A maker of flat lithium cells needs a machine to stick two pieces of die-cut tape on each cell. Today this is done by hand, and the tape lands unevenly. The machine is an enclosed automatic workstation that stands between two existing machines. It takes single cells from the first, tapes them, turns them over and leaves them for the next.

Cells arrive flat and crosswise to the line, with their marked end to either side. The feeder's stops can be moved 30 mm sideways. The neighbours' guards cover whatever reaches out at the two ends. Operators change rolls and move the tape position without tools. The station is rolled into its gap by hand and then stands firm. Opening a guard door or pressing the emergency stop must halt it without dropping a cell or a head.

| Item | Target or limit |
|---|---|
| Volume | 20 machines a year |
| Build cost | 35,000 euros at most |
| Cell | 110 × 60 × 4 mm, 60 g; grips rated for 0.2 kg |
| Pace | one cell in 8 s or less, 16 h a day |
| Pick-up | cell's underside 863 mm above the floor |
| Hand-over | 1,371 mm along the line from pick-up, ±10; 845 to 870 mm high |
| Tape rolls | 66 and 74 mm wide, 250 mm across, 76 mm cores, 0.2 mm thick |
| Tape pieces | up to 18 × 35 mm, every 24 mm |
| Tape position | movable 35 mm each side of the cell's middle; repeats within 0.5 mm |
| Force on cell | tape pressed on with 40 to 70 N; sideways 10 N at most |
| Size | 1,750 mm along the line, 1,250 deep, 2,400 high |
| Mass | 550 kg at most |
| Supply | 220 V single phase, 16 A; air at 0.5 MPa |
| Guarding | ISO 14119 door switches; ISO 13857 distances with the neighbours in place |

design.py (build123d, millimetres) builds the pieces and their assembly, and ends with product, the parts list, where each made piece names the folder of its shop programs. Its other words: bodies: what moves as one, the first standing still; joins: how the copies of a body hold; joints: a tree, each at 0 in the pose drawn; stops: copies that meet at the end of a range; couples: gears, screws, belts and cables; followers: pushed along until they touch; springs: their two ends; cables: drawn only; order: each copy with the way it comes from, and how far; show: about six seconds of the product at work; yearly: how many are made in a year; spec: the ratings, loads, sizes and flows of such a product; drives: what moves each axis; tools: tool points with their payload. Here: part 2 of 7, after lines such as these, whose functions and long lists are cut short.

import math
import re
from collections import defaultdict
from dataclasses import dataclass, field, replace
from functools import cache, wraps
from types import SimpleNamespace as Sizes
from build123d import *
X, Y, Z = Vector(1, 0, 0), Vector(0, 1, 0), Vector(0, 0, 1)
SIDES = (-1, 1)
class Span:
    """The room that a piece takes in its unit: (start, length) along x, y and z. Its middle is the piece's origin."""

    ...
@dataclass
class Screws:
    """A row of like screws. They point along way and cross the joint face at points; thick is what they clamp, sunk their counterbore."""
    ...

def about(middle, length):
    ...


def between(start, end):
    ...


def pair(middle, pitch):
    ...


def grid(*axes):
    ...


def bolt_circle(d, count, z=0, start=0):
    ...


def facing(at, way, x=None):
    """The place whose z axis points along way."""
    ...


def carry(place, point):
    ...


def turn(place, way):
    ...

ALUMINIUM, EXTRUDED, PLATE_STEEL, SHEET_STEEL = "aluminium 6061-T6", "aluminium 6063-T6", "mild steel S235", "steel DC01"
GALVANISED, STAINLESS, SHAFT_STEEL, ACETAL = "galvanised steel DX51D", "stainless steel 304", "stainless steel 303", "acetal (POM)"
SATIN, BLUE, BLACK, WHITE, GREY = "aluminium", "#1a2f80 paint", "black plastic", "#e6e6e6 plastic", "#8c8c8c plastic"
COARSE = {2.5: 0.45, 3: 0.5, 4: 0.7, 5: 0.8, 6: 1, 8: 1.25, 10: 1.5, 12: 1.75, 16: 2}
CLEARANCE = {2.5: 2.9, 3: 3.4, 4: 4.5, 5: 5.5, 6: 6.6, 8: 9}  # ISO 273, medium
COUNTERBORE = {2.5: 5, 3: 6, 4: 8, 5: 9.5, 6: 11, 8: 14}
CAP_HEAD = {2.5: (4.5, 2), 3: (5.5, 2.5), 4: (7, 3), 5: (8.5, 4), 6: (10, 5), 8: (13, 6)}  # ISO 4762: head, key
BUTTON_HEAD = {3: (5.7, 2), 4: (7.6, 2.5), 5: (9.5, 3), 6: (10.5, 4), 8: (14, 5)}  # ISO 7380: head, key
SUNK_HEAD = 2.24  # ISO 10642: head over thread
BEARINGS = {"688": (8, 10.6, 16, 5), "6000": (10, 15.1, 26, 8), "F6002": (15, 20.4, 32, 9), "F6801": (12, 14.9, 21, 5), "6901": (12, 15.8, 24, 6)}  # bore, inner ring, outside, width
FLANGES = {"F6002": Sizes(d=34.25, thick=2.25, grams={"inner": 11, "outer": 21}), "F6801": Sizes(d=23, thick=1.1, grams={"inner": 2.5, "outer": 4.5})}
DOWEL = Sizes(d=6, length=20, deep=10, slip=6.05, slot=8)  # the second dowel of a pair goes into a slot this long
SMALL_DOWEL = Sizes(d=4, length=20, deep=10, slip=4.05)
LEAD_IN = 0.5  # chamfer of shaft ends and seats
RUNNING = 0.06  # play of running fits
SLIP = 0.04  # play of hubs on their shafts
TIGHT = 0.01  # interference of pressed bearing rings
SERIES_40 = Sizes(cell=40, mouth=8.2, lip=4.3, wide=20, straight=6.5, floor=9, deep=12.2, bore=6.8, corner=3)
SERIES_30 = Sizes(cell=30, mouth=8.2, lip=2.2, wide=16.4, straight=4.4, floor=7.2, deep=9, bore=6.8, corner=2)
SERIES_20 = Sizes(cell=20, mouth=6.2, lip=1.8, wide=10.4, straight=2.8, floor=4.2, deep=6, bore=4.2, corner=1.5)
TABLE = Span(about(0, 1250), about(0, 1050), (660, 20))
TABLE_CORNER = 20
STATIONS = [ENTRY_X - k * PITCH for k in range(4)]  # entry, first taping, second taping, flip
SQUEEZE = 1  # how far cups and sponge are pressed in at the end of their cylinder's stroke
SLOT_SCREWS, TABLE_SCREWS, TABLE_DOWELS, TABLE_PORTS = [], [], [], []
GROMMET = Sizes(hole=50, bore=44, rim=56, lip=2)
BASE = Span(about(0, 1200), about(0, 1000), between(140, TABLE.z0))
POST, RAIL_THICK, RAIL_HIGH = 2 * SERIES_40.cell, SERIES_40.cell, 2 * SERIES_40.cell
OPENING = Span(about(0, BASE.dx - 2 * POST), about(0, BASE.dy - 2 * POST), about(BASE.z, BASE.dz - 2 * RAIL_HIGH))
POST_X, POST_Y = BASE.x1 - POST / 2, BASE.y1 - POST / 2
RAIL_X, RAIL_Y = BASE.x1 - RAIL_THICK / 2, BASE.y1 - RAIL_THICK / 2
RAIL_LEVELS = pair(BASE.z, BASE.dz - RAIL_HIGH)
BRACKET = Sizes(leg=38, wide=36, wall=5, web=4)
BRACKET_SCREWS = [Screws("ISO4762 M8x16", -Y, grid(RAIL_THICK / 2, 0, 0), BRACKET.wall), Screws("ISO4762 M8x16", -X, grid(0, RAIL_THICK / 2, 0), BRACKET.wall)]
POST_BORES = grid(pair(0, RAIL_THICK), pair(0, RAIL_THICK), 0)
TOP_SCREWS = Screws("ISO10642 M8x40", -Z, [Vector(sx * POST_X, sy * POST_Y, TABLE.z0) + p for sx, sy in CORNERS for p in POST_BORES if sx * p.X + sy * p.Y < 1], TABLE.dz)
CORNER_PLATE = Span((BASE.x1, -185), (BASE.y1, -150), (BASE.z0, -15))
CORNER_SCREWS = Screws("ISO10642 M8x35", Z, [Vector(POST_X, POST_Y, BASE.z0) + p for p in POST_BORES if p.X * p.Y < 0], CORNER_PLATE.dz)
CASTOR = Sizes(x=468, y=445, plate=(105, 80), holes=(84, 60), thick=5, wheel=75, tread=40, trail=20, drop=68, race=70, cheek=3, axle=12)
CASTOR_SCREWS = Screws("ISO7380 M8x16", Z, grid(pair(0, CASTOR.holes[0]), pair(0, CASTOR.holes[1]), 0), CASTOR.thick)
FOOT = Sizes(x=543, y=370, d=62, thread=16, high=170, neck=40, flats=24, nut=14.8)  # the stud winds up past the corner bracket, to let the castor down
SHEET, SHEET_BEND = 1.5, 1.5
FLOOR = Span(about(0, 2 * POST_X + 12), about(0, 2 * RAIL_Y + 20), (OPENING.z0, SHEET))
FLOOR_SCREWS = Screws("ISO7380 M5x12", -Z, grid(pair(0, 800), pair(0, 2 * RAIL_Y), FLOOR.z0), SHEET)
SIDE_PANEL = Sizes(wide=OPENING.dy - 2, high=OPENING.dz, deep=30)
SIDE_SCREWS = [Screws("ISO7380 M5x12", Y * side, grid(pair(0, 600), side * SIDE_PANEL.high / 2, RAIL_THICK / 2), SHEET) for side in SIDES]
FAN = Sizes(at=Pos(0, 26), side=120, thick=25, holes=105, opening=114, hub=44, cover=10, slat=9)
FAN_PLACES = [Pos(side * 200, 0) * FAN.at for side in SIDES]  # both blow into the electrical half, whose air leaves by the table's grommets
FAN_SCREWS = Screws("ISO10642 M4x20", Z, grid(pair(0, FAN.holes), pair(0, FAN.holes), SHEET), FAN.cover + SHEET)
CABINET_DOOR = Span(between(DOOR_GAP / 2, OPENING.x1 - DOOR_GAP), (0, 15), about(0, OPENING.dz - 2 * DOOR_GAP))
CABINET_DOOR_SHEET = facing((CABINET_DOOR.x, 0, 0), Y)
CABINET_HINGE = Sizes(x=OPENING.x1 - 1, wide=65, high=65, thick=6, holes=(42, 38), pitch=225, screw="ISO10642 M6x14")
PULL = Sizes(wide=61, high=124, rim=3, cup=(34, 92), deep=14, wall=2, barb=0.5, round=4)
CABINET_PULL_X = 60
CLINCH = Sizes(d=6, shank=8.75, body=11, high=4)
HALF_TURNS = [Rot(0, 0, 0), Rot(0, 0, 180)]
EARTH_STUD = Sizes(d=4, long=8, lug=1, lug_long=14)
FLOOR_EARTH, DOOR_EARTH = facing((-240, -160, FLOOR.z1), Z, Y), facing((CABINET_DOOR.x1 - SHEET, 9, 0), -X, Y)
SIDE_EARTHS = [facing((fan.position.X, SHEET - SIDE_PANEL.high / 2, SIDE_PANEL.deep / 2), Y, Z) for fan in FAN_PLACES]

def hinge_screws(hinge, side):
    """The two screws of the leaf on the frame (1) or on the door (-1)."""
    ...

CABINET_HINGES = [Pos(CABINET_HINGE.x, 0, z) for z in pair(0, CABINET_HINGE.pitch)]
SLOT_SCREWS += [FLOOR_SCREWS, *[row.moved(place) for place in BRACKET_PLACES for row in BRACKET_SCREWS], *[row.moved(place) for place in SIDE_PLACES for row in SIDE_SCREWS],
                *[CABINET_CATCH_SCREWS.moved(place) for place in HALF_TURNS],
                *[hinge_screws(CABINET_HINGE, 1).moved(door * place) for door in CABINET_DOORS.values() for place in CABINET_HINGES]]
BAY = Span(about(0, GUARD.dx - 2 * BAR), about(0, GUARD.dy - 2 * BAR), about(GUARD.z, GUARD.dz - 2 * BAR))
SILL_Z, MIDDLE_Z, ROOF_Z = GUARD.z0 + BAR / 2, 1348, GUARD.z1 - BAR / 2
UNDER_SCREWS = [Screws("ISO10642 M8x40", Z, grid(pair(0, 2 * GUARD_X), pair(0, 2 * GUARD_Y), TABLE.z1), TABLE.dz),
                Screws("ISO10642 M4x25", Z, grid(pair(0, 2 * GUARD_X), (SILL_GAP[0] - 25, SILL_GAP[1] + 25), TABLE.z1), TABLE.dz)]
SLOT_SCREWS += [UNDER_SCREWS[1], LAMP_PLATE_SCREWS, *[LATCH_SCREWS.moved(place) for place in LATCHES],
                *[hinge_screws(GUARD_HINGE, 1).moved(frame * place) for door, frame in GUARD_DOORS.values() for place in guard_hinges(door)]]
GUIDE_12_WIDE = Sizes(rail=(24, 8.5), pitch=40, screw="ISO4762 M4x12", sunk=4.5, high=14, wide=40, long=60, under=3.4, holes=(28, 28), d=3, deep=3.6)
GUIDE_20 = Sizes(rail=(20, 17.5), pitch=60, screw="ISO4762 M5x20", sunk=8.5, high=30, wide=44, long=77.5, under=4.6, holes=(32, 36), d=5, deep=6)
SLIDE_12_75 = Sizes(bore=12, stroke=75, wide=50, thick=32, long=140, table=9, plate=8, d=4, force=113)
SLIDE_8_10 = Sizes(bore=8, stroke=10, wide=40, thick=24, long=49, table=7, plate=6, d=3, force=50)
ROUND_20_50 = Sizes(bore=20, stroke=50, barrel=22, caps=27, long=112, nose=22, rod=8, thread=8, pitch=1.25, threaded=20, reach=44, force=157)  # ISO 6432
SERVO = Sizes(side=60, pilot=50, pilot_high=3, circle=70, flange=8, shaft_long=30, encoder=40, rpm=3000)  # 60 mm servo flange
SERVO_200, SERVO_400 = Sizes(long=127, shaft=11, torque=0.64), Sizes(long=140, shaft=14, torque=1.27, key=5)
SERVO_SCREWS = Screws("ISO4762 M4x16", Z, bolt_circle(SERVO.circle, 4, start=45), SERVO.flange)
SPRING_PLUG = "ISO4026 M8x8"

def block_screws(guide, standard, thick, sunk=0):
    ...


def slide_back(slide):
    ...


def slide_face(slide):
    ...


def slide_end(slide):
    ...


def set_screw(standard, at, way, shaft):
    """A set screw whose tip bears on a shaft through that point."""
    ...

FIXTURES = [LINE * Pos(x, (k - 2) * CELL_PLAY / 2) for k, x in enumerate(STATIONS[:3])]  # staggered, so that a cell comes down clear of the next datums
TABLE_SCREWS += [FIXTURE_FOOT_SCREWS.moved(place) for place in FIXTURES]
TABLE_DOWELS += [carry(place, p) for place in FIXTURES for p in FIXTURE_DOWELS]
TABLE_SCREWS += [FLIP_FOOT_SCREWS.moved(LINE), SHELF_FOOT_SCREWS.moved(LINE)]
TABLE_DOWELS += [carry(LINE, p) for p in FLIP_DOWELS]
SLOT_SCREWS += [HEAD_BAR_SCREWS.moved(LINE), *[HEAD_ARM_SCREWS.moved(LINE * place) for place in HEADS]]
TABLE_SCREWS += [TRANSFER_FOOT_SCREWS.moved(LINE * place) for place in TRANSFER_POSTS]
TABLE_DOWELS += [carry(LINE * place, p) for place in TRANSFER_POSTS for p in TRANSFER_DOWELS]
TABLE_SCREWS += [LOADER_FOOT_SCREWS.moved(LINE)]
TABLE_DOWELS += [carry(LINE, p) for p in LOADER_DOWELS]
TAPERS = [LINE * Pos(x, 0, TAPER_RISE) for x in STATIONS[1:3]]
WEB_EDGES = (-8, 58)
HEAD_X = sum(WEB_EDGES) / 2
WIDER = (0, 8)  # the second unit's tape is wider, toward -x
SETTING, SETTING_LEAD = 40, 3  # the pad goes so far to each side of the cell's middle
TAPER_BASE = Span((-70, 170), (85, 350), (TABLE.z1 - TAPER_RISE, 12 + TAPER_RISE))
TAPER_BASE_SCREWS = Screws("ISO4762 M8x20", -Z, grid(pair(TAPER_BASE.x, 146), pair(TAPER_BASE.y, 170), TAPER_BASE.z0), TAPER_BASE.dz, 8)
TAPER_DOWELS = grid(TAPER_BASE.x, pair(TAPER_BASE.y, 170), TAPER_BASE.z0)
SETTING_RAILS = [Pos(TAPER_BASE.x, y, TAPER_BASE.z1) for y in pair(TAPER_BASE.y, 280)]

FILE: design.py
SETTING_BLOCKS = [Pos(HEAD_X, 0) * place for place in SETTING_RAILS]
SLED = Span((-12, 142), (60, 400), (TAPER_BASE.z1 + GUIDE_20.high, 15))
SLED_SCREWS = [block_screws(GUIDE_20, "ISO4762 M5x12", SLED.dz, 8).moved(place) for place in SETTING_BLOCKS]
LEAD_SCREW = Sizes(d=16, long=120, journal=12 - RUNNING, end=10, end_long=16)
LEAD_AXIS = Vector(TAPER_BASE.x, TAPER_BASE.y, 708)
LEAD_NUT = Span(about(LEAD_AXIS.X + HEAD_X, LEAD_SCREW.long - 2 * SETTING), about(LEAD_AXIS.Y, 44), (SLED.z0, -27))
LEAD_NUT_SCREWS = Screws("ISO4762 M5x20", -Z, grid(LEAD_NUT.x, pair(LEAD_NUT.y, 30), SLED.z0), SLED.dz, 6)
LEAD_SUPPORT = Span(about(0, 20), about(LEAD_AXIS.Y, 64), (TAPER_BASE.z1, 28))
LEAD_SUPPORTS = [Pos(x, 0) for x in pair(LEAD_AXIS.X, LEAD_SCREW.long + LEAD_SUPPORT.dx)]
LEAD_SUPPORT_SCREWS = Screws("ISO4762 M5x12", Z, grid(0, pair(LEAD_AXIS.Y, 44), TAPER_BASE.z1), TAPER_BASE.dz, 9)
HANDWHEEL = Sizes(d=50, hub=22, long=24, rim=12, x=LEAD_AXIS.X - LEAD_SCREW.long / 2 - LEAD_SUPPORT.dx - 1)
HANDWHEEL_AT = facing((HANDWHEEL.x, LEAD_AXIS.Y, LEAD_AXIS.Z), -X)
HANDWHEEL_SCREW = set_screw("ISO4026 M4x6", (HANDWHEEL.x - 6, LEAD_AXIS.Y, LEAD_AXIS.Z), -Z, LEAD_SCREW.end)
CLAMP_LEVER = Sizes(thread=5, long=30, arm=40, at=Vector(LEAD_SUPPORTS[0].position.X, LEAD_AXIS.Y + LEAD_SCREW.journal / 2, LEAD_AXIS.Z))
# Upright and roller cassette
UPRIGHT = Span((SLED.x1, -20), between(SLED.y0, 522), between(SLED.z1, 965))
UPRIGHT_SCREWS = Screws("ISO4762 M6x20", Z, grid(UPRIGHT.x, (80, 200, 320, 440), SLED.z1), SLED.dz, 6.5)
GUSSET = Span((UPRIGHT.x0, -43), (SLED.y0, 12), (SLED.z1, 83))
GUSSET_CUT = (25, 50)
GUSSET_SCREWS = [Screws("ISO4762 M5x20", Z, grid(GUSSET.x0 + 11, GUSSET.y, SLED.z1), SLED.dz, 6), Screws("ISO4762 M5x25", -X, grid(UPRIGHT.x0, GUSSET.y, GUSSET.z1 - 18), UPRIGHT.dx, 5.5)]
PEEL_PLATE = Span((-43, 129), (60, 140), (932, -10))
PEEL_NOSE = Sizes(land=1.5, run=15)  # its edges are polished round under a non-stick coat, and drawn sharp
OUTER_CHEEK = Span((-37, 12), (78, 152), between(815, 957))
INNER_CHEEK = Span((PEEL_PLATE.x1, -OUTER_CHEEK.dx), OUTER_CHEEK.ys, OUTER_CHEEK.zs)
CHEEK_SLOPE = (OUTER_CHEEK.y1 - 40, 900)
CHEEK_XS = (OUTER_CHEEK.x, INNER_CHEEK.x)
TIE_PLATE = Span(PEEL_PLATE.xs, (OUTER_CHEEK.y0, 50), (OUTER_CHEEK.z0, -8))
PROP = Span((28, 16), (TIE_PLATE.y0, 16), between(SLED.z1, TIE_PLATE.z0))
PROP_SCREWS = [Screws("ISO4762 M5x20", Z, grid(PROP.x, PROP.y, PROP.z0), SLED.dz, 6), Screws("ISO4762 M5x12", -Z, grid(PROP.x, PROP.y, PROP.z1), TIE_PLATE.dz, 5)]
TIE_PLATE_SCREWS = [Screws("ISO4762 M4x12", Z, grid(x, pair(TIE_PLATE.y, 32), TIE_PLATE.z1), TIE_PLATE.dz, 4.5) for x in CHEEK_XS]
PEEL_SCREWS = [Screws("ISO4762 M4x12", -Z, grid(x, (90, 182), PEEL_PLATE.z0), PEEL_PLATE.dz, 5) for x in CHEEK_XS]
SPACER = Sizes(d=20, long=UPRIGHT.x0 - INNER_CHEEK.x1)
SPACER_SCREWS = Screws("ISO4762 M6x45", -X, grid(INNER_CHEEK.x1, 96, 840) + grid(INNER_CHEEK.x1, 196, 905), UPRIGHT.dx + SPACER.long, 9)
WEB = 0.2
# A strip along each edge of the web keeps it in line with the pad; its x counts outward from the web's middle, and its slots take both widths
EDGE_GUIDE = Span((WEB_EDGES[1] - HEAD_X + 0.2, 22), about(0, 90), (PEEL_PLATE.z1, 3))
EDGE_GUIDES = [Pos(HEAD_X, PEEL_PLATE.y0 + 8 + EDGE_GUIDE.y1) * place for place in HALF_TURNS]
EDGE_GUIDE_SLOT = WIDER[1] + 2
EDGE_GUIDE_SCREWS = Screws("thumb screw M4x10", -Z, grid(EDGE_GUIDE.x + WIDER[1] / 2, pair(0, 66), EDGE_GUIDE.z0), EDGE_GUIDE.dz)
THUMB_SCREW = Sizes(collar=8, neck=6, d=16, rim=3.5)
ROLLER = Span(between(OUTER_CHEEK.x1 + 2, INNER_CHEEK.x0 - 2), about(0, 25), about(0, 25))
AXLE = Sizes(d=10, end=BEARINGS["688"][0], deep=10, lift=3)
DRIVE_ROLLER = Sizes(d=30, neck=15, seat=BEARINGS["6901"][0], end=10, knurl=0.15)  # its barrel is knurled so deep, to grip the liner
DRIVE_AXIS = Vector(0, 150, 853)
PINCH_AXIS = DRIVE_AXIS + Z * ((DRIVE_ROLLER.d + ROLLER.dz) / 2 + WEB)
IDLER_AXES = {"entry roller": Vector(0, 216, PEEL_PLATE.z1 + WEB + ROLLER.z1), "return roller": Vector(0, 104, 877)}
# The pinch roller's axle turns in two sprung bushes. A quarter turn of its lever stands two cams on pins in the cheeks, and their flats keep the nip open
PINCH_BUSH = Sizes(d=12, nose=10, nose_long=ROLLER.x0 - OUTER_CHEEK.x1 - 0.1, spare=1)  # spare: its slot's length beyond each end of the lift
PINCH_CAM = Sizes(thick=8, gap=0.2, flank=8, nose=12, corner=5, tail=14, lever=(28, -52), grip=8, heel=10, swing=99)
PINCH_CAMS = [PINCH_AXIS + X * x for x in pair(ROLLER.x, INNER_CHEEK.x1 - OUTER_CHEEK.x0 + 2 * PINCH_CAM.gap + PINCH_CAM.thick)]
PINCH_CAM_SCREWS = Screws("ISO4762 M3x16", -Y, grid(0, AXLE.end / 2, 0), PINCH_CAM.tail - AXLE.end / 2)
CAM_PIN = PINCH_AXIS + Z * (AXLE.lift - PINCH_CAM.nose - SMALL_DOWEL.d / 2)
PINCH_SPRING = Sizes(outer=6, wire=1.1, coils=20, free=44, fitted=PEEL_PLATE.z0 - PINCH_AXIS.Z - PINCH_BUSH.d / 2)  # 55 N each: the knurl holds 33 N, against 12 N from the rewind
# Tape feed: XL belt of 85 teeth, 9.5 wide
BELT = Sizes(pitch=5.08, teeth=85, wide=9.5, thick=1, cord=0.25, groove=1.4, x=152)
MOTOR_PULLEY, FEED_PULLEY = (Sizes(teeth=teeth, d=teeth * BELT.pitch / math.pi - 2 * BELT.cord, bore=bore) for teeth, bore in ((20, SERVO_400.shaft), (50, DRIVE_ROLLER.end)))
PULLEY = Sizes(wide=11, flange=1.5, rim=3, hub=28, hub_long=10)
BELT_RUNS = BELT.pitch * (BELT.teeth - (MOTOR_PULLEY.teeth + FEED_PULLEY.teeth) / 2)
BELT_CENTRES = (BELT_RUNS + math.sqrt(BELT_RUNS**2 - 2 * (FEED_PULLEY.d - MOTOR_PULLEY.d) ** 2)) / 4
MOTOR_DROP = 60
MOTOR_AXIS = DRIVE_AXIS + Vector(0, math.sqrt(BELT_CENTRES**2 - MOTOR_DROP**2), -MOTOR_DROP)
MOTOR_POCKET = Span((UPRIGHT.x0, 12), about(MOTOR_AXIS.Y, SERVO.side + 4), about(MOTOR_AXIS.Z, SERVO.side + 4))
FEED_MOTOR = facing(MOTOR_AXIS + X * MOTOR_POCKET.x1, X, Z)
MOTOR_FLOAT = 3  # the motor shifts so far in its holes to tension the belt
MOTOR_WALL = UPRIGHT.x1 - MOTOR_POCKET.x1
NUT_PLATE = Span((UPRIGHT.x1, 4), MOTOR_POCKET.ys, MOTOR_POCKET.zs)
FEED_MOTOR_SCREWS = Screws("ISO4762 M4x20", Z, SERVO_SCREWS.points, SERVO.flange + MOTOR_WALL).moved(Pos(X * MOTOR_WALL) * FEED_MOTOR)
MOTOR_PULLEY_SCREW = set_screw("ISO4026 M4x6", MOTOR_AXIS + X * (BELT.x - 12), -Y, MOTOR_PULLEY.bore)
FEED_PULLEY_SCREW = set_screw("ISO4026 M5x6", DRIVE_AXIS + X * BELT.x, Y, FEED_PULLEY.bore)
FEED_TURN = 92  # degrees of the drive roller for one piece of tape, at 24 pitch
ROUND_BELT = Sizes(d=6, x=139.5, wide=9, hub=24, driver=50, driven=38)
# Rewind: the round belt, stretched by 8%, turns the spindle; the drum slips on that at 0.23 N m, which is 12 N on the liner when bare and 2.7 N when full
REWIND_AXIS = Vector(0, 372, 872)  # 90 clear all round: the liner of a full reel winds to 173 across, and comes off toward -x
REWIND = Sizes(d=25, neck=20, neck_long=3, seat=BEARINGS["F6002"][0], end=DRIVE_ROLLER.seat, start=-20, play=0.2)
REWIND_DRUM = Sizes(d=40, flange=145, thick=4, roll=50)  # bare, it would wind 1.75 times what is fed
BRAKE_HOUSE = 64  # across the hub or arm that holds a brake's pad, spring and plug
REWIND_HUB = Span((WEB_EDGES[1] + 1 + REWIND_DRUM.thick, 18), about(0, BRAKE_HOUSE), about(0, BRAKE_HOUSE))
REWIND_FLANGE_SCREWS = Screws("ISO7380 M3x10", Z, bolt_circle(53, 3, REWIND_HUB.x0, 30), REWIND_DRUM.thick, 2)
LARGE_WASHER = Sizes(bore=8.4, d=24, thick=2)  # ISO 7093
REWIND_END_SCREW = Screws("ISO7380 M8x16", Z, grid(0, 0, REWIND.start), LARGE_WASHER.thick)
CLASP = Sizes(wire=2.5, hole=2.6, at=15, deep=20, loop=16, bend=6, free=2, bite=0.3)  # one leg springs onto the liner's end; pulled out, it slackens the roll
REWIND_FACES = pair(UPRIGHT.x, UPRIGHT.dx + 2 * FLANGES["F6002"].thick)
ROUND_PULLEY_SCREWS = [set_screw("ISO4026 M4x6", axis + X * ROUND_BELT.x, -Z, DRIVE_ROLLER.seat) for axis in (DRIVE_AXIS, REWIND_AXIS)]
BELT_COVER = Span((UPRIGHT.x1, 37), between(92, REWIND_AXIS.Y + 40), (757, 178))
COVER_SHEET, COVER_BEND = 2, 3
COVER_AT = facing((BELT_COVER.x1, BELT_COVER.y, BELT_COVER.z), -X)
COVER_SCREWS = Screws("ISO7380 M4x10", -X, grid(BELT_COVER.x1 - COVER_SHEET, pair(BELT_COVER.y, BELT_COVER.dy - 46), pair(BELT_COVER.z, BELT_COVER.dz - 40)), COVER_SHEET)
STANDOFF = Sizes(flats=7, long=BELT_COVER.dx - COVER_SHEET, stud=8)
# Supply reel
REEL_AXIS = Vector(0, 490, 1118)
REEL_ARM = Span((117, 22), about(REEL_AXIS.Y, BRAKE_HOUSE), between(925, REEL_AXIS.Z + 15))
REEL_ARM_SCREWS = Screws("ISO4762 M6x20", -X, grid(UPRIGHT.x1, pair(REEL_AXIS.Y, 40), 943), REEL_ARM.x1 - UPRIGHT.x1)
REEL_BORE = 15
REEL_SPINDLE = Sizes(d=REEL_BORE - SLIP, seat=BEARINGS["F6801"][0], start=-80, nut=6, pitch=1)
REEL_FACES = pair(REEL_ARM.x, REEL_ARM.dx + 2 * FLANGES["F6801"].thick)
BRAKE_DRUM = Sizes(d=18, neck=14.5, neck_long=1, long=REEL_FACES[1] - REEL_FACES[0] - 2 * BEARINGS["F6801"][3])  # the nut clamps it between the inner rings
BRAKE_SPRING = Sizes(outer=6, wire=1, coils=4, free=12.5, fitted=10)  # 51 N; two give 0.28 N m: 2 to 7 N of web tension, and a full reel stops with an index of 0.3 s
BRAKE_PLUG = Screws(SPRING_PLUG, -Z, grid(0, 0, BRAKE_HOUSE / 2), 0)
BRAKE_PAD = Sizes(d=6.5, long=BRAKE_HOUSE / 2 - BRAKE_PLUG.length - BRAKE_SPRING.fitted - BRAKE_DRUM.d / 2)
REEL = Sizes(flange=260, thick=8, faces=(-11, 61), core=76, core_long=11, boss=66, bosses=(25, 16), roll=80, stem=6, lever=80)
REEL_SCREWS = Screws("ISO4762 M4x20", Z, bolt_circle(44, 2, REEL.thick, 90), REEL.core_long + REEL.thick, 6)
GRIPPER = Sizes(thread=5, long=12, ball=3, sunk=0.2)  # four spring plungers, pressed in by the roll's core, carry 0.9 N m to it
GRIPPERS = [facing((side * REEL.core / 2, 0, -REEL.core_long / 2), X * side) for side in SIDES]
REEL_SET_SCREW = set_screw("ISO4026 M6x16", Z * (REEL.thick + REEL.bosses[1] / 2), -X, REEL_SPINDLE.d)
REEL_WING_SCREW = set_screw("wing screw M5x30", Z * (REEL.thick + REEL.bosses[0] / 2), -X, REEL_SPINDLE.d)
# Tape head
HEAD_PLATE = Span((UPRIGHT.x0, -10), (UPRIGHT.y0, 155), between(938, 1082))
HEAD_PLATE_SCREWS = Screws("ISO4762 M6x20", -X, grid(UPRIGHT.x0, (75, 140, 200), 951), UPRIGHT.dx, 9)
SHIFT_RAIL_LENGTH = 150
SHIFT_RAIL, SHIFT_BLOCK = (facing((HEAD_PLATE.x0, y, 1020), -X) for y in (HEAD_PLATE.y, 150))
SHIFT_SIDE = Span((HEAD_PLATE.x0 - GUIDE_12_WIDE.high, -10), (100, 72), about(SHIFT_RAIL.position.Z, 44))
SHIFT_SIDE_SCREWS = block_screws(GUIDE_12_WIDE, "ISO4762 M3x10", SHIFT_SIDE.dx, 3).moved(SHIFT_BLOCK)
SHIFT_BACK = Span(between(HEAD_X - SLIDE_12_75.wide / 2, SHIFT_SIDE.x0), (SHIFT_SIDE.y0, 12), between(SHIFT_SIDE.z0, 1142))
SHIFT_BACK_SHOULDER = 1080
SHIFT_BACK_SCREWS = Screws("ISO4762 M4x16", -X, grid(SHIFT_SIDE.x0, SHIFT_BACK.y, pair(SHIFT_SIDE.z, 30)), SHIFT_SIDE.dx, 4.5)
SHIFT_BRACKET = Span(between(44, HEAD_PLATE.x1), (HEAD_PLATE.y1, 10), (1042, 50))
SHIFT_BRACKET_SCREWS = Screws("ISO4762 M4x20", -Y, grid(HEAD_PLATE.x, HEAD_PLATE.y1, pair(1062, 24)), SHIFT_BRACKET.dy)
SHIFT_CYLINDER = facing((63, SHIFT_BRACKET.y1, 1062), Y)
SHIFT_JOINT = facing((SHIFT_CYLINDER.position.X, SHIFT_BACK.y1, SHIFT_CYLINDER.position.Z), Y)
ROD_EXTENSION = Sizes(flats=13, long=50, deep=16)  # between the floating joint and the rod, which goes 11 into it
PRESS_SLIDE = Pos(HEAD_X, SHIFT_BACK.y0, SHIFT_BACK.z1 - SLIDE_12_75.long)
PRESS_SLIDE_SCREWS = Screws("ISO4762 M4x16", -Y, slide_back(SLIDE_12_75), SHIFT_BACK.dy, 4.5).moved(PRESS_SLIDE)
PICK_PLATE = Span(about(HEAD_X, 44), (SHIFT_BACK.y0 - SLIDE_12_75.thick, -6), (964, 90))
PICK_PLATE_SCREWS = Screws("ISO4762 M4x12", Y, slide_face(SLIDE_12_75), PICK_PLATE.dy).moved(PRESS_SLIDE)
# The long slide brings the pad down to the cell, and the short one presses the tape on with 50 N
PAD = Span(about(HEAD_X, 56), about(ROUND_20_50.stroke - 1, 20), (PEEL_PLATE.z1 + WEB + SLIDE_8_10.stroke, 12))
PICK_SLIDE = Pos(HEAD_X, PICK_PLATE.y0, PAD.z1 + SLIDE_8_10.plate + 1)
PICK_SLIDE_SCREWS = Screws("ISO4762 M3x10", -Y, slide_back(SLIDE_8_10), PICK_PLATE.dy, 3.5).moved(PICK_SLIDE)
PAD_SCREWS = Screws("ISO4762 M3x12", Z, slide_end(SLIDE_8_10), PAD.dz, 5).moved(PICK_SLIDE)
PAD_LEAD_IN = Sizes(long=2, high=1)  # leads the tape from the peel edge under the pad
PAD_GALLERY = Sizes(at=Vector(PAD.x0, PAD.y + 5.5, PAD.z + 1), deep=38, holes=(-8, 0, 8), d=1.5)
CROSS_BAR = Span(between(2, HEAD_PLATE.x0), (0, 10), (968, 24))
SENSOR_BAR, CLAMP_BAR = Pos(0, 145), Pos(0, 187)
CROSS_BAR_SCREWS = Screws("ISO4762 M4x16", -X, grid(CROSS_BAR.x1, CROSS_BAR.y, pair(CROSS_BAR.z, 12)), HEAD_PLATE.dx, 4.5)
CROSS_BAR_FRONT_SCREWS = Screws("ISO4762 M3x12", -Y, grid(pair(HEAD_X, 34), 0, CROSS_BAR.z), CROSS_BAR.dy, 4)
LASER = Span(about(HEAD_X, 42), (SENSOR_BAR.position.Y, -18), (CROSS_BAR.z1, -32))
WEB_CLAMP = Span(about(HEAD_X, 42), (CLAMP_BAR.position.Y, -17), (960, 56))
WEB_CLAMP_SIZES = Sizes(bore=10, rod=6, rods=18, stroke=10, force=79)
CLAMP_PLATE = Span(WEB_CLAMP.xs, about(WEB_CLAMP.y, 16), (WEB_CLAMP.z0 - 2, -8))
SPONGE = Span(about(HEAD_X, 70), CLAMP_PLATE.ys, (PEEL_PLATE.z1 + WEB + WEB_CLAMP_SIZES.stroke - SQUEEZE, 3))
CLAMP_FOOT = Span(SPONGE.xs, SPONGE.ys, between(SPONGE.z1, CLAMP_PLATE.z0))
CLAMP_FOOT_SCREWS = Screws("ISO4762 M3x8", Z, grid(pair(HEAD_X, 34), CLAMP_FOOT.y, CLAMP_FOOT.z1), CLAMP_FOOT.dz, 3)
TAPER_FILTER = Sizes(place=Pos(UPRIGHT.x1, 106, 958), d=20, high=44, stand_off=10)
TAPER_SWITCH = Pos(UPRIGHT.x, 400, UPRIGHT.z1)
TABLE_SCREWS += [TAPER_BASE_SCREWS.moved(place) for place in TAPERS]
TABLE_DOWELS += [carry(place, p) for place in TAPERS for p in TAPER_DOWELS]

# ---- Controls: electrics behind the rear doors, pneumatics behind the front doors
PARTITION = Span(about(0, 2 * POST_X - 4), (60, 30), between(FLOOR.z1, TABLE.z0))
PARTITION_SCREWS = [Screws("ISO7380 M6x8", way, grid(pair(0, 900), PARTITION.y1 - 12, z), SHEET) for way, z in ((-Z, PARTITION.z0), (Z, PARTITION.z1))]
LEAD_PORTS, AIR_PORTS, MAINS_PORTS = (grid(xs, PARTITION.y0, 612) for xs in ((-500, STATIONS[2] + 20, STATIONS[1] + 20), (-250, 60, 440), -362))
PARTITION_PORTS = LEAD_PORTS + AIR_PORTS + MAINS_PORTS
GEAR_PLATE = Span(about(0, 940), (PARTITION.y0 - SPACER.long, -4), (240, 335))
GEAR_PLATE_SCREWS = Screws("ISO4762 M6x35", Y, grid(pair(0, GEAR_PLATE.dx - 30), PARTITION.y0, pair(GEAR_PLATE.z, GEAR_PLATE.dz - 40)), SPACER.long + GEAR_PLATE.dy)
UPPER_ROW, DUCT_Z, LOWER_ROW = 490, 380, 300
DIN_RAIL = Sizes(long=500, wide=35, crown=27, high=7.5, thick=1, barb=0.6)  # EN 60715
DIN_RAILS = [Pos(x, GEAR_PLATE.y0, z) for x, z in ((190, UPPER_ROW), (-180, LOWER_ROW))]
DIN_RAIL_SCREWS = Screws("ISO7380 M4x6", Y, grid(pair(0, DIN_RAIL.long - 16), 0, 0), DIN_RAIL.thick)
DUCT = Span(about(0, 880), (GEAR_PLATE.y0, -40), about(DUCT_Z, 30))
DUCT_SCREWS = Screws("ISO7380 M4x6", Y, grid(pair(0, 800), GEAR_PLATE.y0, DUCT_Z), 2)
EAR = Sizes(long=12, thick=2)


def device(x, z, wide, deep, high, on_rail=True):
    return Span(about(x, wide), (GEAR_PLATE.y0 - 4 * on_rail, -deep), about(z, high))


def ear_screws(span):
    return Screws("ISO7380 M4x6", Y, grid(span.x, GEAR_PLATE.y0, pair(span.z, span.dz + EAR.long)), EAR.thick)


TRANSFER_DRIVE, FEED_DRIVE, STEPPER_DRIVE = device(-410, UPPER_ROW, 40, 130, 140, False), device(-330, UPPER_ROW, 55, 130, 140, False), device(-160, UPPER_ROW, 34, 76, 104, False)
FEED_DRIVES, STEPPER_DRIVES = ([Pos(k * pitch, 0) for k in range(2)] for pitch in (85, 60))
LINE_FILTER = device(150, LOWER_ROW, 60, 40, 80, False)
PLC, PLC_EXTENSION = device(40, UPPER_ROW, 175, 82, 90), device(160, UPPER_ROW, 60, 82, 90)
SAFETY_RELAY, SIGNAL_TERMINALS = device(210, UPPER_ROW, 22.5, 110, 100), device(325, UPPER_ROW, 186, 64, 70)
# All terminals are finger-safe (IP 20), so the cabinet's doors need no lock
BREAKER, MAINS_TERMINALS = device(-380, LOWER_ROW, 36, 72, 80), device(-200, LOWER_ROW, 120, 46, 50)
CONTACTOR, SUPPLY = device(-100, LOWER_ROW, 45, 86, 77), device(0, LOWER_ROW, 63, 114, 100)
PROTECTOR = device(-58, LOWER_ROW, 27, 82, 90)
CONTACTORS = [Pos(-200, 0), Pos(0, 0)]  # in series
# The main switch sits outside, on the rail over the front doors; two sleeves take its cords through the rail
ISOLATOR = Span(about(-380, 96), (BASE.y1, 62), about(RAIL_LEVELS[1], 72))
ISOLATOR_SIZES = Sizes(ear=16, dial=58, handle=(48, 12, 20), sleeve=13.6, hole=14, bore=10.6, through=RAIL_THICK + 4)
ISOLATOR_SLEEVES = grid(pair(ISOLATOR.x, 36), ISOLATOR.y0, ISOLATOR.z)
ISOLATOR_SCREWS = Screws("ISO7380 M5x16", -Y, grid(pair(ISOLATOR.x, ISOLATOR.dx + ISOLATOR_SIZES.ear), ISOLATOR.y0, pair(ISOLATOR.z, RAIL_THICK)), 6)
SWITCH_RAIL = facing((OPENING.x0, RAIL_Y, ISOLATOR.z), X)
# checked: the valves of the upright axes. Their pilot check blocks trap the air under the piston, so that no head drops when the air is dumped
VALVES = Sizes(count=14, pitch=19, checked=(3, 5, 8, 9, 12, 13), check=(17, 22, 60))
MANIFOLD = Span(about(-60, VALVES.count * VALVES.pitch + 24), (PARTITION.y0 + SHEET, 70), (380, 90))
VACUUM_BLOCK = Span(about(260, 4 * VALVES.pitch + 24), MANIFOLD.ys, MANIFOLD.zs)
AIR_UNIT = Span(about(-380, 130), (MANIFOLD.y0, 60), about(MANIFOLD.z, 50))
AIR_SCREWS = {span: Screws("ISO7380 M6x10", -Y, grid(pair(span.x, span.dx + 16), span.y0, span.z), 4) for span in (MANIFOLD, VACUUM_BLOCK, AIR_UNIT)}
GLAND = Sizes(thread=20, pitch=1.5, hole=20.5, flats=24, bore=10, nut=6)
GLANDS = [Vector(ISOLATOR_SLEEVES[0].X, OPENING.y1 - 20, FLOOR.z0), Vector(AIR_UNIT.x0 - 50, AIR_UNIT.y + 20, FLOOR.z0)]
EARTH_LUGS = {"plate": facing((MAINS_TERMINALS.x, GEAR_PLATE.y0, 350), -Y), "table": facing((MAINS_TERMINALS.x, -240, TABLE.z0), -Z, Y),
              "frame": facing((-260, BASE.y0 + RAIL_THICK, RAIL_LEVELS[1] - RAIL_THICK / 2), Y), "guard": facing((-390, BAY.y0, SILL_Z), Y)}
EARTH_SCREWS = {word: Screws(f"ISO7380 M{EARTH_STUD.d}x{length}", -Z, grid(0, 0, 0), EARTH_STUD.lug).moved(place) for (word, place), length in zip(EARTH_LUGS.items(), (6, 8, 10, 8))}
PARTITION_EARTHS = [facing((-510, PARTITION.y0, 260), -Y, Z), *[facing((side * 500, PARTITION.y0 + SHEET, 300), Y, Z) for side in SIDES]]
SLOT_SCREWS += [EARTH_SCREWS["frame"], EARTH_SCREWS["guard"], ISOLATOR_SCREWS]
# Grommets in the table
TRANSFER_PORT, FLIP_PORT, LOADER_PORT, LOADER_AIR_PORT, GUARD_PORT = (Vector(x, y, TABLE.z1) for x, y in ((20, -374), (-345, -130), (480, -55), (480, 10), (-500, 340)))
FIXTURE_PORT, TAPER_PORT, TAPER_AIR_PORT = (Vector(x, y, z) for x, y, z in ((-120, -10, TABLE.z1), (20, 560, TAPER_BASE.z0), (85, 560, TAPER_BASE.z0)))
TABLE_PORTS += [TRANSFER_PORT, FLIP_PORT, LOADER_PORT, LOADER_AIR_PORT, GUARD_PORT, *[carry(place, FIXTURE_PORT) for place in FIXTURES],
                *[carry(place, port) for place in TAPERS for port in (TAPER_PORT, TAPER_AIR_PORT)]]
TABLE_SCREWS += [PARTITION_SCREWS[1]]

# ---- Leads and tubes: diameter and look
MAINS, POWER, ENCODER, SIGNAL, EARTH = (10, "black rubber"), (6, "#e07818 plastic"), (6, "#2c8c44 plastic"), (4, "#707070 plastic"), (3, "#a8c820 plastic")
MULTICORE, HOSE, AIR, PILOT, VACUUM = (6, "#707070 plastic"), (10, "#3070d0 plastic"), (6, "#3070d0 plastic"), (4, "#3070d0 plastic"), (6, "#e8e8e0 plastic")
THIN_VACUUM = (4, VACUUM[1])
LEAD_BEND = 4  # bend radius over diameter
LANE = 10  # spacing of the leads in a grommet
LOW_RUN = 722  # height at which leads run over the table
LOFT = (600, 630)  # heights between which they run under it


# ---- Pieces and their features
@dataclass
class Piece:
    """One kind of piece: its line in the parts list, its origin in its unit, its shape before drilling, its holes, and its copies' places."""

    name: str
    entry: dict
    origin: Vector
    blank: Part = None
    bores: list = field(default_factory=list)
    places: list = field(default_factory=list)

@dataclass
class Bore:
    """A hole that enters at a point. end: through, point or flat; thread: its length; head: a counterbore's diameter and depth; cone: the mouth's diameter."""

    at: Vector
    way: Vector
    d: float
    depth: float
    end: str = "through"
    thread: float = 0
    pitch: float = 0
    fit: bool = False
    head: tuple = None
    cone: float = 0

    def __post_init__(self):
        self.at = Vector(self.at)
        self.pitch = self.pitch or (COARSE[self.d] if self.thread else 0)
        self.core = round(self.d - self.pitch + 0.001, 1) if self.thread else self.d

    def solid(self):
        r, core = self.d / 2, self.core / 2
        if self.head:
            outline = [(self.head[0] / 2, 0), (self.head[0] / 2, self.head[1]), (r, self.head[1])]
        else:
            outline = [(self.cone / 2, 0), (r, self.cone / 2 - r)] if self.cone else [(r, 0)]
        outline += [(r, self.thread), (core, self.thread), (core, self.depth)] if 0 < self.thread < self.depth else [(r, self.depth)]
        tip = self.depth + (core / math.tan(math.radians(59)) if self.end == "point" else 0)
        section = Face(Wire.make_polygon([(u, 0, v) for u, v in [(0, 0), *outline, (0, tip)]]))
        return facing(self.at, self.way) * Solid.revolve(section, 360, Axis.Z)


PIECES, IN_HAND = {}, []
ON_FLOOR = (Align.CENTER, Align.CENTER, Align.MIN)


def listed(entry, span):
    def enter(function):
        key = function.__name__.removeprefix("make_")
        name = re.sub(r"\bm(?=\d)", "M", key.replace("_", " ").capitalize())
        piece = PIECES[name] = Piece(name, entry if "bought" in entry else {"folder": key, **entry}, Vector(span.middle if span else (0, 0, 0)))

        @cache
        @wraps(function)
        def make():
            IN_HAND.append(piece)
            shape = function()
            IN_HAND.pop()
            return shape

        make.piece = piece
        return make

    return enter


def made(material, finish, span=None, **words):
    return listed({"material": material, "finish": finish, **words}, span)


def bought(what, finish, grams=None, span=None, **words):
    return listed({"bought": what, "finish": finish, **({"grams": grams} if grams else {}), **words}, span)


def here(point):
    """A point of the unit, seen from the origin of the piece in hand."""
    return Vector(point) - IN_HAND[-1].origin


def across(axis, at):
    """A sketch plane in the unit's sizes: (y, z) across X, (x, z) across Y with its normal toward -y, (x, y) across Z."""
    return Plane(origin=here(axis * at), x_dir=Y if axis == X else X, z_dir=-Y if axis == Y else axis)


def block(span, mode=Mode.ADD):
    with Locations(here(span.middle)):
        Box(*span.size, mode=mode)


def rod(at, way, d, length, mode=Mode.ADD):
    with Locations(facing(here(at), way)):
        Cylinder(d / 2, length, align=ON_FLOOR, mode=mode)


def hexagon(at, way, flats, length, mode=Mode.ADD):
    with BuildSketch(facing(here(at), way)) as outline:
        RegularPolygon(flats / 2, 6, major_radius=False)
    extrude(outline.sketch, length, mode=mode)


def pocket(span, axis, radius):
    """Takes the span away, with round corners about the axis."""
    start, middle, size, depth = {
        0: (span.x0, (span.y, span.z), (span.dy, span.dz), span.dx),
        1: (span.y1, (span.x, span.z), (span.dx, span.dz), span.dy),
        2: (span.z0, (span.x, span.y), (span.dx, span.dy), span.dz),
    }[(X, Y, Z).index(axis)]
    with BuildSketch(across(axis, start)) as outline, Locations(middle):
        RectangleRounded(*size, radius)
    extrude(outline.sketch, depth, mode=Mode.SUBTRACT)


def outline(*corners, mode=Mode.ADD):
    """A polygon through the corners, whichever way round they are given."""
    area = sum(a[0] * b[1] - a[1] * b[0] for a, b in zip(corners, corners[1:] + corners[:1]))
    return Polygon(*(corners if area > 0 else corners[::-1]), align=None, mode=mode)


def half_section(*corners):
    """The sketch of a round piece about z, from (diameter, z) corners."""
    with BuildSketch(Plane.XZ) as section:
        outline((0, corners[0][1]), *[(d / 2, z) for d, z in corners], (0, corners[-1][1]))
    return section.sketch


def stepped(*steps, start=0, edge=LEAD_IN):
    """The half section of a shaft of (diameter, length) steps along z, each outer edge chamfered."""
    corners, z = [], start
    sizes = [0, *(d for d, _ in steps), 0]
    for before, (d, length), after in zip(sizes, steps, sizes[2:]):
        corners += [(d - 2 * edge, z), (d, z + edge)] if d - before > 3 * edge else [(d, z)]
        z += length
        corners += [(d, z - edge), (d - 2 * edge, z)] if d - after > 3 * edge else [(d, z)]
    return half_section(*corners)


def folded(plane, thick, radius, *corners):
    """The section of a sheet whose middle line runs through the corners, bent to that inside radius."""
    with BuildSketch(plane) as section:
        with BuildLine():
            FilletPolyline(*corners, radius=radius + thick / 2)
        trace(line_width=thick)
    return section.sketch


def thread(at, way, d, length, pitch=0, male=True):
    start = here(at)
    IN_HAND[-1].entry.setdefault("threads", []).append({"male": male, "d": d, "pitch": pitch or COARSE[d], "from": start, "to": start + way * length})


def stud(at, way, d, length, pitch=0):
    rod(at, way, d, length)
    thread(at, way, d, length, pitch)


def holes(part, *groups):
    """Cuts the piece's holes, and keeps their list for the machines."""
    piece = IN_HAND[-1]
    bores = [bore for group in groups for bore in (group if isinstance(group, list) else [group])]
    piece.blank, piece.bores = part.part, [replace(bore, at=here(bore.at)) for bore in bores]
    add([bore.solid() for bore in piece.bores], mode=Mode.SUBTRACT)
    for bore in bores:
        if bore.thread:
            thread(bore.at, bore.way, bore.d, bore.thread, bore.pitch, male=False)


def clearance(*rows):
    """Holes in the piece under the screws' heads."""
    return [Bore(p - row.way * row.thick, row.way, CLEARANCE[row.d], row.thick, head=(COUNTERBORE[row.d], row.sunk) if row.sunk else None,
                 cone=SUNK_HEAD * row.d if "10642" in row.standard else 0) for row in rows for p in row.points]


def passage(row, thick):
    """Holes in a piece that lies on the joint face, under the one that the heads bear on."""
    return [Bore(p - row.way * thick, row.way, CLEARANCE[row.d], thick) for p in row.points]


def blind_thread(at, way, d, engaged, pitch=0):
    pitch = pitch or COARSE[d]
    length = math.ceil(engaged + 1.6 * pitch)
    return Bore(at, way, d, length + math.ceil(2 * pitch), "point", length, pitch)


def tapped(*rows, through=0):
    """The screws' threads: blind, or through a wall of that thickness."""
    return [Bore(p, row.way, row.d, through, thread=through) if through else blind_thread(p, row.way, row.d, row.length - row.grip) for row in rows for p in row.points]


def reamed(at, way, d, depth):
    return Bore(at, way, d, depth, fit=True, cone=d + 2 * LEAD_IN)


def bearing_seat(at, way, number, tight=0):
    _, _, outside, width = BEARINGS[number]
    return Bore(at, way, outside - tight, width, "flat", fit=True, cone=outside + 2 * LEAD_IN)  # H7, or N7 if tight


def dowel_holes(points, thick):
    return [reamed(p + Z * thick, -Z, DOWEL.slip, thick) for p in points]


def dowel_slot(points, thick):
    """A slot for the second dowel, which points at the first one's round hole."""
    near, far = points
    with BuildSketch(facing(here(far), Z, (far - near).normalized())) as slot:
        SlotOverall(DOWEL.slot, DOWEL.slip)
    extrude(slot.sketch, thick, mode=Mode.SUBTRACT)


def extrusion(series, columns, rows):
    """The section of a T-slot extrusion of so many cells."""
    s = series
    half = [(s.mouth / 2, 0), (s.mouth / 2, s.lip), (s.wide / 2, s.lip), (s.wide / 2, s.straight), (s.floor / 2, s.deep)]
    reach, waist = s.cell / 2 - s.lip * 0.7, s.deep - 0.5
    flare = (s.cell - s.wide) / 2 - s.cell / 16
    void = [(flare, -reach), (flare, s.straight + 1 - s.cell / 2), (waist, -s.floor / 2), (waist, s.floor / 2), (flare, s.cell / 2 - s.straight - 1), (flare, reach)]
    with BuildSketch() as section:
        RectangleRounded(columns * s.cell, rows * s.cell, s.corner)
        for angle, along, deep in ((0, columns, rows), (90, rows, columns), (180, columns, rows), (270, rows, columns)):
            with Locations(Rot(0, 0, angle) * Pos(0, -deep * s.cell / 2)):
                with GridLocations(s.cell, 0, along, 1):
                    outline(*half, *[(-u, v) for u, v in half[::-1]], mode=Mode.SUBTRACT)
                if along == 2:
                    with Locations((0, s.cell / 2)):
                        outline(*void, *[(-u, v) for u, v in void[::-1]], mode=Mode.SUBTRACT)
        if columns == rows == 2:
            Rectangle(2 * waist, 2 * waist, mode=Mode.SUBTRACT)
        with GridLocations(s.cell, s.cell, columns, rows):
            Circle(s.bore / 2, mode=Mode.SUBTRACT)
    return section.sketch


def tray(width, height, depth, thick, radius):
    """A sheet on z = 0 with four flanges up to depth, and a relief at each corner."""
    relief = radius + 2 * thick
    for plane, along, other in ((Plane.XZ, width, height), (Plane.YZ, height, width)):
        edge = (along - thick) / 2
        section = folded(plane, thick, radius, (-edge, depth), (-edge, thick / 2), (edge, thick / 2), (edge, depth))
        extrude(section, other / 2 - relief, both=True)


def set_screw_hole(row, shaft, hub):
    """Its thread, from the hub's outside to the shaft's middle."""
    return Bore(row.points[0] - row.way * (hub - shaft) / 2, row.way, row.d, hub / 2, thread=hub / 2)


def band(wheels, closed):
    """Draws the line of a belt or web over wheels (axis, radius), across X; it passes those of negative radius clockwise."""
    touches = []
    for (a, ra), (b, rb) in zip(wheels, wheels[1:] + wheels[:closed]):
        a, b = Vector(a.Y, a.Z), Vector(b.Y, b.Z)
        heading = (b - a).normalized().rotate(Axis.Z, -math.degrees(math.asin((rb - ra) / (b - a).length)))
        right = heading.rotate(Axis.Z, -90)
        touches.append((a + right * ra, b + right * rb, heading))
    edges = [Edge.make_line(start, end) for start, end, _ in touches]
    edges += [Edge.make_tangent_arc(end, heading, start) for (_, end, heading), (start, _, _) in zip(touches, touches[1:] + touches[:closed])]
    return Wire(edges)


# ---- Standard parts
@cache
def make_screw(standard):
    kind, d, length = re.match(r"(\w+) M([\d.]+)x(\d+)", standard).groups()
    d, length = float(d), float(length)
    tip = [(d - min(0.24 * d, 1.2), -length), (d, min(0.12 * d, 0.6) - length)]
    with BuildPart() as part:
        if kind == "ISO4762":
            head, key = CAP_HEAD[d]
            revolve(half_section(*tip, (d, 0), (head, 0), (head, 0.9 * d), (0.9 * head, d)), Axis.Z)
            top, deep = d, 0.55 * d
        elif kind == "ISO7380":
            head, key = BUTTON_HEAD[d]
            revolve(half_section(*tip, (d, 0), (head, 0), (0.92 * head, 0.22 * d), (1.25 * key, 0.55 * d)), Axis.Z)
            top, deep = 0.55 * d, 0.33 * d
        elif kind == "ISO10642":
            revolve(half_section(*tip, (d, (1 - SUNK_HEAD) * d / 2), (SUNK_HEAD * d, 0)), Axis.Z)
            key, top, deep = BUTTON_HEAD[d][1], 0, 0.44 * d
        else:
            revolve(half_section(*tip, (d, 0)), Axis.Z)
            key, top, deep = d / 2, 0, 0.39 * length
        with BuildSketch(Plane.XY.offset(top)):
            RegularPolygon(key / 2, 6, major_radius=False)
        extrude(amount=-deep, mode=Mode.SUBTRACT)
    return part.part


def hex_nut(d, flats, high):
    with BuildPart() as part:
        hexagon((0, 0, 0), Z, flats, high)
        revolve(half_section((flats, 0), (1.2 * flats, 0.08 * flats), (1.2 * flats, high - 0.08 * flats), (flats, high)), Axis.Z, mode=Mode.INTERSECT)
        Hole(d / 2)
    return part.part


def nylon_nut(d, flats, thread_long, high):
    body = hex_nut(d, flats, thread_long)
    with BuildPart() as part:
        add(body)
        revolve(half_section((0.95 * flats, thread_long), (0.8 * flats, high)), Axis.Z)
        Hole(d / 2)
    return part.part


def clinch_stud(d, length):
    with BuildPart() as part:
        revolve(half_section((d, 0), (d, length - 0.12 * d), (0.76 * d, length)), Axis.Z)
    return part.part


def ring(bore, outside, width):
    with BuildPart() as part:
        Cylinder(outside / 2, width, align=ON_FLOOR)
        Hole(bore / 2)
    return part.part


@cache
def make_bearing(number, which):
    bore, split, outside, width = BEARINGS[number]
    hole, rim = (bore, split) if which == "inner" else (split + RUNNING, outside)
    if number not in FLANGES:
        return ring(hole, rim, width)
    flange = FLANGES[number]
    with BuildPart() as part, Locations(Z * -flange.thick):
        Cylinder(rim / 2, width, align=ON_FLOOR)
        with Locations(Z * width / 2):  # the row of balls in its groove
            play = RUNNING * (which == "outer")
            Cylinder(split / 2 + 1 + play / 2, width / 3 + play, mode=Mode.SUBTRACT if play else Mode.ADD)
        if which == "outer":
            Cylinder(flange.d / 2, flange.thick, align=ON_FLOOR)
            with Locations(Z * 0, Z * width):
                Cylinder(0.45 * outside, 1, mode=Mode.SUBTRACT)  # the shields lie below the rings' faces
        Hole(hole / 2)
    return part.part


def slot_nut(series, d):
    """Its origin lies in the extrusion's face; it slides along x."""
    s, play = series, 0.2
    half = [(s.mouth / 2 - play, -0.5), (s.mouth / 2 - play, -s.lip), (s.wide / 2 - play, -s.lip), (s.wide / 2 - play, play - s.straight), (s.floor / 2 + 1, 1.5 - s.deep)]
    with BuildPart() as part:
        with BuildSketch(Plane.YZ):
            outline(*half, *[(-u, v) for u, v in half[::-1]])
        extrude(amount=s.cell / 4, both=True)
        holes(part, Bore((0, 0, -0.5), -Z, d, s.deep - 2, thread=s.deep - 2))
    return part.part


@bought("T-slot nut M8, 40 series", "zinc steel", 14, material=PLATE_STEEL)
def make_slot_nut_40_m8():
    return slot_nut(SERIES_40, 8)


@bought("T-slot nut M6, 40 series", "zinc steel", 16, material=PLATE_STEEL)
def make_slot_nut_40_m6():
    return slot_nut(SERIES_40, 6)


@bought("T-slot nut M5, 40 series", "zinc steel", 17, material=PLATE_STEEL)
def make_slot_nut_40_m5():
    return slot_nut(SERIES_40, 5)


@bought("T-slot nut M4, 40 series, toothed to earth the bar", "zinc steel", 17, material=PLATE_STEEL)
def make_slot_nut_40_m4():
    return slot_nut(SERIES_40, 4)


@bought("T-slot nut M4, 30 series, toothed to earth the bar", "zinc steel", 8, material=PLATE_STEEL)
def make_slot_nut_30_m4():
    return slot_nut(SERIES_30, 4)


@bought("T-slot nut M5, 30 series", "zinc steel", 8, material=PLATE_STEEL)
def make_slot_nut_30_m5():
    return slot_nut(SERIES_30, 5)


@bought("T-slot nut M4, 20 series", "zinc steel", 2, material=PLATE_STEEL)
def make_slot_nut_20_m4():
    return slot_nut(SERIES_20, 4)


@bought(f"ISO2338 {DOWEL.d}x{DOWEL.length}", "steel")
def make_dowel():
    with BuildPart() as part:
        revolve(stepped((DOWEL.d, DOWEL.length), edge=0.6), Axis.Z)
    return part.part


@bought(f"ISO2338 {SMALL_DOWEL.d}x{SMALL_DOWEL.length}", "steel")
def make_small_dowel():
    with BuildPart() as part:
        revolve(stepped((SMALL_DOWEL.d, SMALL_DOWEL.length), edge=0.4), Axis.Z)
    return part.part


# ---- Base cabinet
@made(EXTRUDED, SATIN)
def make_base_post():
    with BuildPart() as part:
        extrude(extrusion(SERIES_40, 2, 2), BASE.dz)
        holes(part, [blind_thread(p + Z * z, way, TOP_SCREWS.d, TOP_SCREWS.length - TOP_SCREWS.grip) for p in POST_BORES for z, way in ((0, Z), (BASE.dz, -Z))])
    return part.part


@made(EXTRUDED, SATIN)
def make_base_long_rail():
    with BuildPart() as part:
        extrude(extrusion(SERIES_40, 1, 2), OPENING.dx)
    return part.part


@made(EXTRUDED, SATIN)
def make_base_switch_rail():
    with BuildPart() as part:
        extrude(extrusion(SERIES_40, 1, 2), OPENING.dx)
        holes(part, [Bore(carry(SWITCH_RAIL.inverse(), p), -X, ISOLATOR_SIZES.hole, RAIL_THICK) for p in ISOLATOR_SLEEVES])
    return part.part


@made(EXTRUDED, SATIN)
def make_base_side_rail():
    with BuildPart() as part:
        extrude(extrusion(SERIES_40, 1, 2), OPENING.dy)
    return part.part


@bought("die-cast corner bracket 40 x 40", SATIN, 45, material="aluminium A380")
def make_corner_bracket():
    b = BRACKET
    with BuildPart() as part:
        with BuildSketch():
            outline((0, 0), (b.leg, 0), (b.leg, b.wall + 1), (b.wall + 1, b.leg), (0, b.leg))
        extrude(amount=b.wide / 2, both=True)
        block(Span((b.wall, b.leg), (b.wall, b.leg), about(0, b.wide - 2 * b.web)), Mode.SUBTRACT)
        holes(part, clearance(*BRACKET_SCREWS))
    return part.part


def corner_plate(hand):
    """The plate at +x, +y (hand 1), or its mirror image about its own middle (hand -1)."""
    bores = [*clearance(CORNER_SCREWS), *tapped(CASTOR_SCREWS.moved(Pos(CASTOR.x, CASTOR.y, CORNER_PLATE.z0)), through=CORNER_PLATE.dz),
             Bore((FOOT.x, FOOT.y, CORNER_PLATE.z0), Z, FOOT.thread, CORNER_PLATE.dz, thread=CORNER_PLATE.dz)]
    with BuildPart() as part:
        Box(*CORNER_PLATE.size)
        fillet(part.edges().filter_by(Axis.Z), SERIES_40.corner)
        holes(part, [replace(b, at=(b.at.X, CORNER_PLATE.y + hand * (b.at.Y - CORNER_PLATE.y), b.at.Z)) for b in bores])
    return part.part


@made(PLATE_STEEL, "zinc steel", CORNER_PLATE)
def make_corner_plate_right():
    return corner_plate(1)


@made(PLATE_STEEL, "zinc steel", CORNER_PLATE)
def make_corner_plate_left():
    return corner_plate(-1)


SWIVEL_CASTOR = "swivel castor 75 mm, polyurethane, 300 kg"


@bought(SWIVEL_CASTOR, "zinc steel", 380)
def make_castor_plate():
    with BuildPart() as part:
        with BuildSketch():
            RectangleRounded(*CASTOR.plate, 8)
        extrude(amount=-CASTOR.thick)
        revolve(half_section((CASTOR.race - 10, -16), (CASTOR.race - 10, -12), (CASTOR.race - 20, -12), (CASTOR.race - 20, -CASTOR.thick)), Axis.Z)
        holes(part, clearance(CASTOR_SCREWS))
    return part.part


@bought(SWIVEL_CASTOR, "zinc steel", 450)
def make_castor_fork():
    c = CASTOR
    inside = c.tread + 2
    with BuildPart() as part:
        with BuildSketch(Plane.XZ):
            outline((-c.race / 2 + 1, -18), (c.race / 2 - 4, -18), (c.trail + 11, -c.drop - 8), (c.trail + 4, -c.drop - 14), (0, -c.drop - 14), (-c.race / 2 + 1, -34))
        extrude(amount=inside / 2 + c.cheek, both=True)
        block(Span(about(0, 2 * c.race), about(0, inside), (-22, -c.drop)), Mode.SUBTRACT)
        revolve(stepped((c.race, 12), (c.race - 6, 4.9), start=-22, edge=1.5), Axis.Z)
        revolve(half_section((c.race - 9.9, -16.05), (c.race - 9.9, -11.95), (c.race - 19.9, -11.95), (c.race - 19.9, -c.thick)), Axis.Z, mode=Mode.SUBTRACT)
        rod((c.trail, -inside / 2, -c.drop), Y, c.axle - RUNNING, inside)
        for side in SIDES:
            hexagon((c.trail, side * (inside / 2 + c.cheek), -c.drop), Y * side, 17, 6)
    return part.part


@bought(SWIVEL_CASTOR, "#262626 plastic", 300)
def make_castor_wheel():
    c = CASTOR
    with BuildPart() as part:
        Cylinder(c.wheel / 2, c.tread)
        fillet(part.edges().filter_by(GeomType.CIRCLE), 4)
        for side in SIDES:
            rod(Z * (side * c.tread / 2), Z * -side, c.wheel - 20, 4, Mode.SUBTRACT)
        Cylinder(c.axle, c.tread + 1.8)
        Hole(c.axle / 2)
    return part.part


@bought("levelling foot M16 x 150", "zinc steel", 480, material=PLATE_STEEL)
def make_levelling_foot():
    with BuildPart() as part:
        revolve(half_section((FOOT.d, 0), (FOOT.d, 10), (FOOT.d - 6, 13), (42, 15), (38, 22), (20, 26), (20, 28)), Axis.Z)
        hexagon(Z * FOOT.neck, -Z, FOOT.flats, 12)
        stud(Z * FOOT.neck, Z, FOOT.thread, FOOT.high - FOOT.neck)
    return part.part


@bought("ISO4032 M16", "blackened steel")
def make_nut_m16():
    return hex_nut(FOOT.thread, FOOT.flats, FOOT.nut)


@bought("CLINCH M6", "zinc steel")
def make_clinch_nut_m6():
    with BuildPart() as part:
        revolve(half_section((CLINCH.shank, -0.9), (CLINCH.shank, 0), (CLINCH.body, 0), (CLINCH.body, CLINCH.high)), Axis.Z)
        Hole(CLINCH.d / 2)
    return part.part


def stud_hole(place):
    return Bore(place.position, turn(place, -Z), EARTH_STUD.d, SHEET)


@made(PLATE_STEEL, "#9a4c0c paint", TABLE)
def make_table():
    with BuildPart() as part:
        Box(*TABLE.size)
        chamfer(part.edges().filter_by(Axis.Z), TABLE_CORNER)
        holes(part, clearance(TOP_SCREWS, *UNDER_SCREWS), tapped(*TABLE_SCREWS, through=TABLE.dz), tapped(EARTH_SCREWS["table"]),
              [reamed(p, -Z, DOWEL.d - TIGHT, TABLE.dz) for p in TABLE_DOWELS], [Bore(p, -Z, GROMMET.hole, TABLE.dz) for p in TABLE_PORTS])
    return part.part


@made(GALVANISED, "zinc steel", FLOOR)
def make_cabinet_floor():
    with BuildPart() as part:
        Box(*FLOOR.size)
        with GridLocations(2 * POST_X, 2 * POST_Y, 2, 2):
            Box(POST + 2, POST + 2, SHEET, mode=Mode.SUBTRACT)
        holes(part, clearance(FLOOR_SCREWS), clinch_holes(PARTITION_SCREWS[0]), stud_hole(FLOOR_EARTH), [Bore(p, Z, GLAND.hole, SHEET) for p in GLANDS])
    return part.part


def side_panel(fan, earth):
    with BuildPart() as part:
        tray(SIDE_PANEL.wide, SIDE_PANEL.high, SIDE_PANEL.deep, SHEET, SHEET_BEND)
        holes(part, clearance(*SIDE_SCREWS), passage(FAN_SCREWS.moved(fan), SHEET), Bore(fan.position, Z, FAN.opening, SHEET), stud_hole(earth))
    return part.part


@made(SHEET_STEEL, BLUE)
def make_side_panel_left():
    return side_panel(FAN_PLACES[0], SIDE_EARTHS[0])


@made(SHEET_STEEL, BLUE)
def make_side_panel_right():
    return side_panel(FAN_PLACES[1], SIDE_EARTHS[1])


@bought("axial fan 120 x 25, 24 V 4 W", BLACK, 160)
def make_fan():
    with BuildPart() as part:
        with BuildSketch(Plane.XY.offset(SHEET)):
            RectangleRounded(FAN.side, FAN.side, 6)
            Circle(FAN.opening / 2, mode=Mode.SUBTRACT)
            Circle(FAN.hub / 2)
        extrude(amount=FAN.thick)
        with Locations(Z * (SHEET + FAN.thick - 1.5)), PolarLocations(0, 2, angular_range=180):
            Box(FAN.opening + 2, 5, 3)
        with Locations(Z * (FAN.thick / 2)), PolarLocations(FAN.hub / 2 + 14, 7):
            Box(34, 24, 1.5, rotation=(40, 0, 0))
        holes(part, tapped(FAN_SCREWS, through=FAN.thick))
    return part.part


@bought("louvred fan cover 120 with filter", BLACK, 60, material="ABS")
def make_fan_cover():
    with BuildPart() as part:
        with BuildSketch():
            RectangleRounded(FAN.side + 4, FAN.side + 4, 6)
        extrude(amount=-FAN.cover)
        chamfer(part.edges().group_by(Axis.Z)[0], 3)
        with BuildSketch(), GridLocations(48, FAN.slat, 2, 10):
            Rectangle(44, FAN.slat - 3)
        extrude(amount=-FAN.cover, mode=Mode.SUBTRACT)
        holes(part, clearance(FAN_SCREWS))
    return part.part


@made(SHEET_STEEL, BLUE)
def make_cabinet_door():
    flat = CABINET_DOOR_SHEET.inverse()
    with BuildPart() as part:
        tray(CABINET_DOOR.dx, CABINET_DOOR.dz, CABINET_DOOR.dy, SHEET, SHEET_BEND)
        pocket(Span(about(CABINET_PULL_X - CABINET_DOOR.x, PULL.cup[0] + 0.2), about(0, PULL.cup[1] + 0.2), (0, SHEET)), Z, PULL.round)
        holes(part, clinch_holes(*[hinge_screws(CABINET_HINGE, -1).moved(flat * place) for place in CABINET_HINGES]), stud_hole(flat * DOOR_EARTH))
    return part.part


def hinge_leaf(hinge, side):
    """The leaf on the frame (1) has the outer knuckles and the pin; the leaves meet when the door is wide open."""
    h, pin = hinge, 5
    axis, middle = Vector(0, -h.thick, 0), 0.58 * h.high
    with BuildPart() as part:
        block(Span(between(side * 1, side * h.wide / 2), (0, -h.thick), about(0, h.high)))
        fillet(part.edges().filter_by(Axis.Y).group_by(Axis.X)[-1 if side > 0 else 0], 4)
        rod(axis - Z * h.high / 2, Z, 2 * h.thick, h.high)
        if side > 0:
            rod(axis - Z * middle / 2, Z, 2 * h.thick + 0.6, middle, Mode.SUBTRACT)
            rod(axis - Z * middle / 2, Z, pin - RUNNING, middle)
        else:
            for end in SIDES:
                rod(axis + Z * (end * (middle / 2 - 0.05)), Z * end, 2 * h.thick + 0.6, h.high, Mode.SUBTRACT)
            rod(axis - Z * middle / 2, Z, pin, middle, Mode.SUBTRACT)
        holes(part, clearance(hinge_screws(h, side)))
    return part.part


@bought("zinc hinge 65 x 65", "zinc steel", 75, material="zinc")
def make_cabinet_hinge_frame_leaf():
    return hinge_leaf(CABINET_HINGE, 1)


@bought("zinc hinge 65 x 65", "zinc steel", 70, material="zinc")
def make_cabinet_hinge_door_leaf():
    return hinge_leaf(CABINET_HINGE, -1)
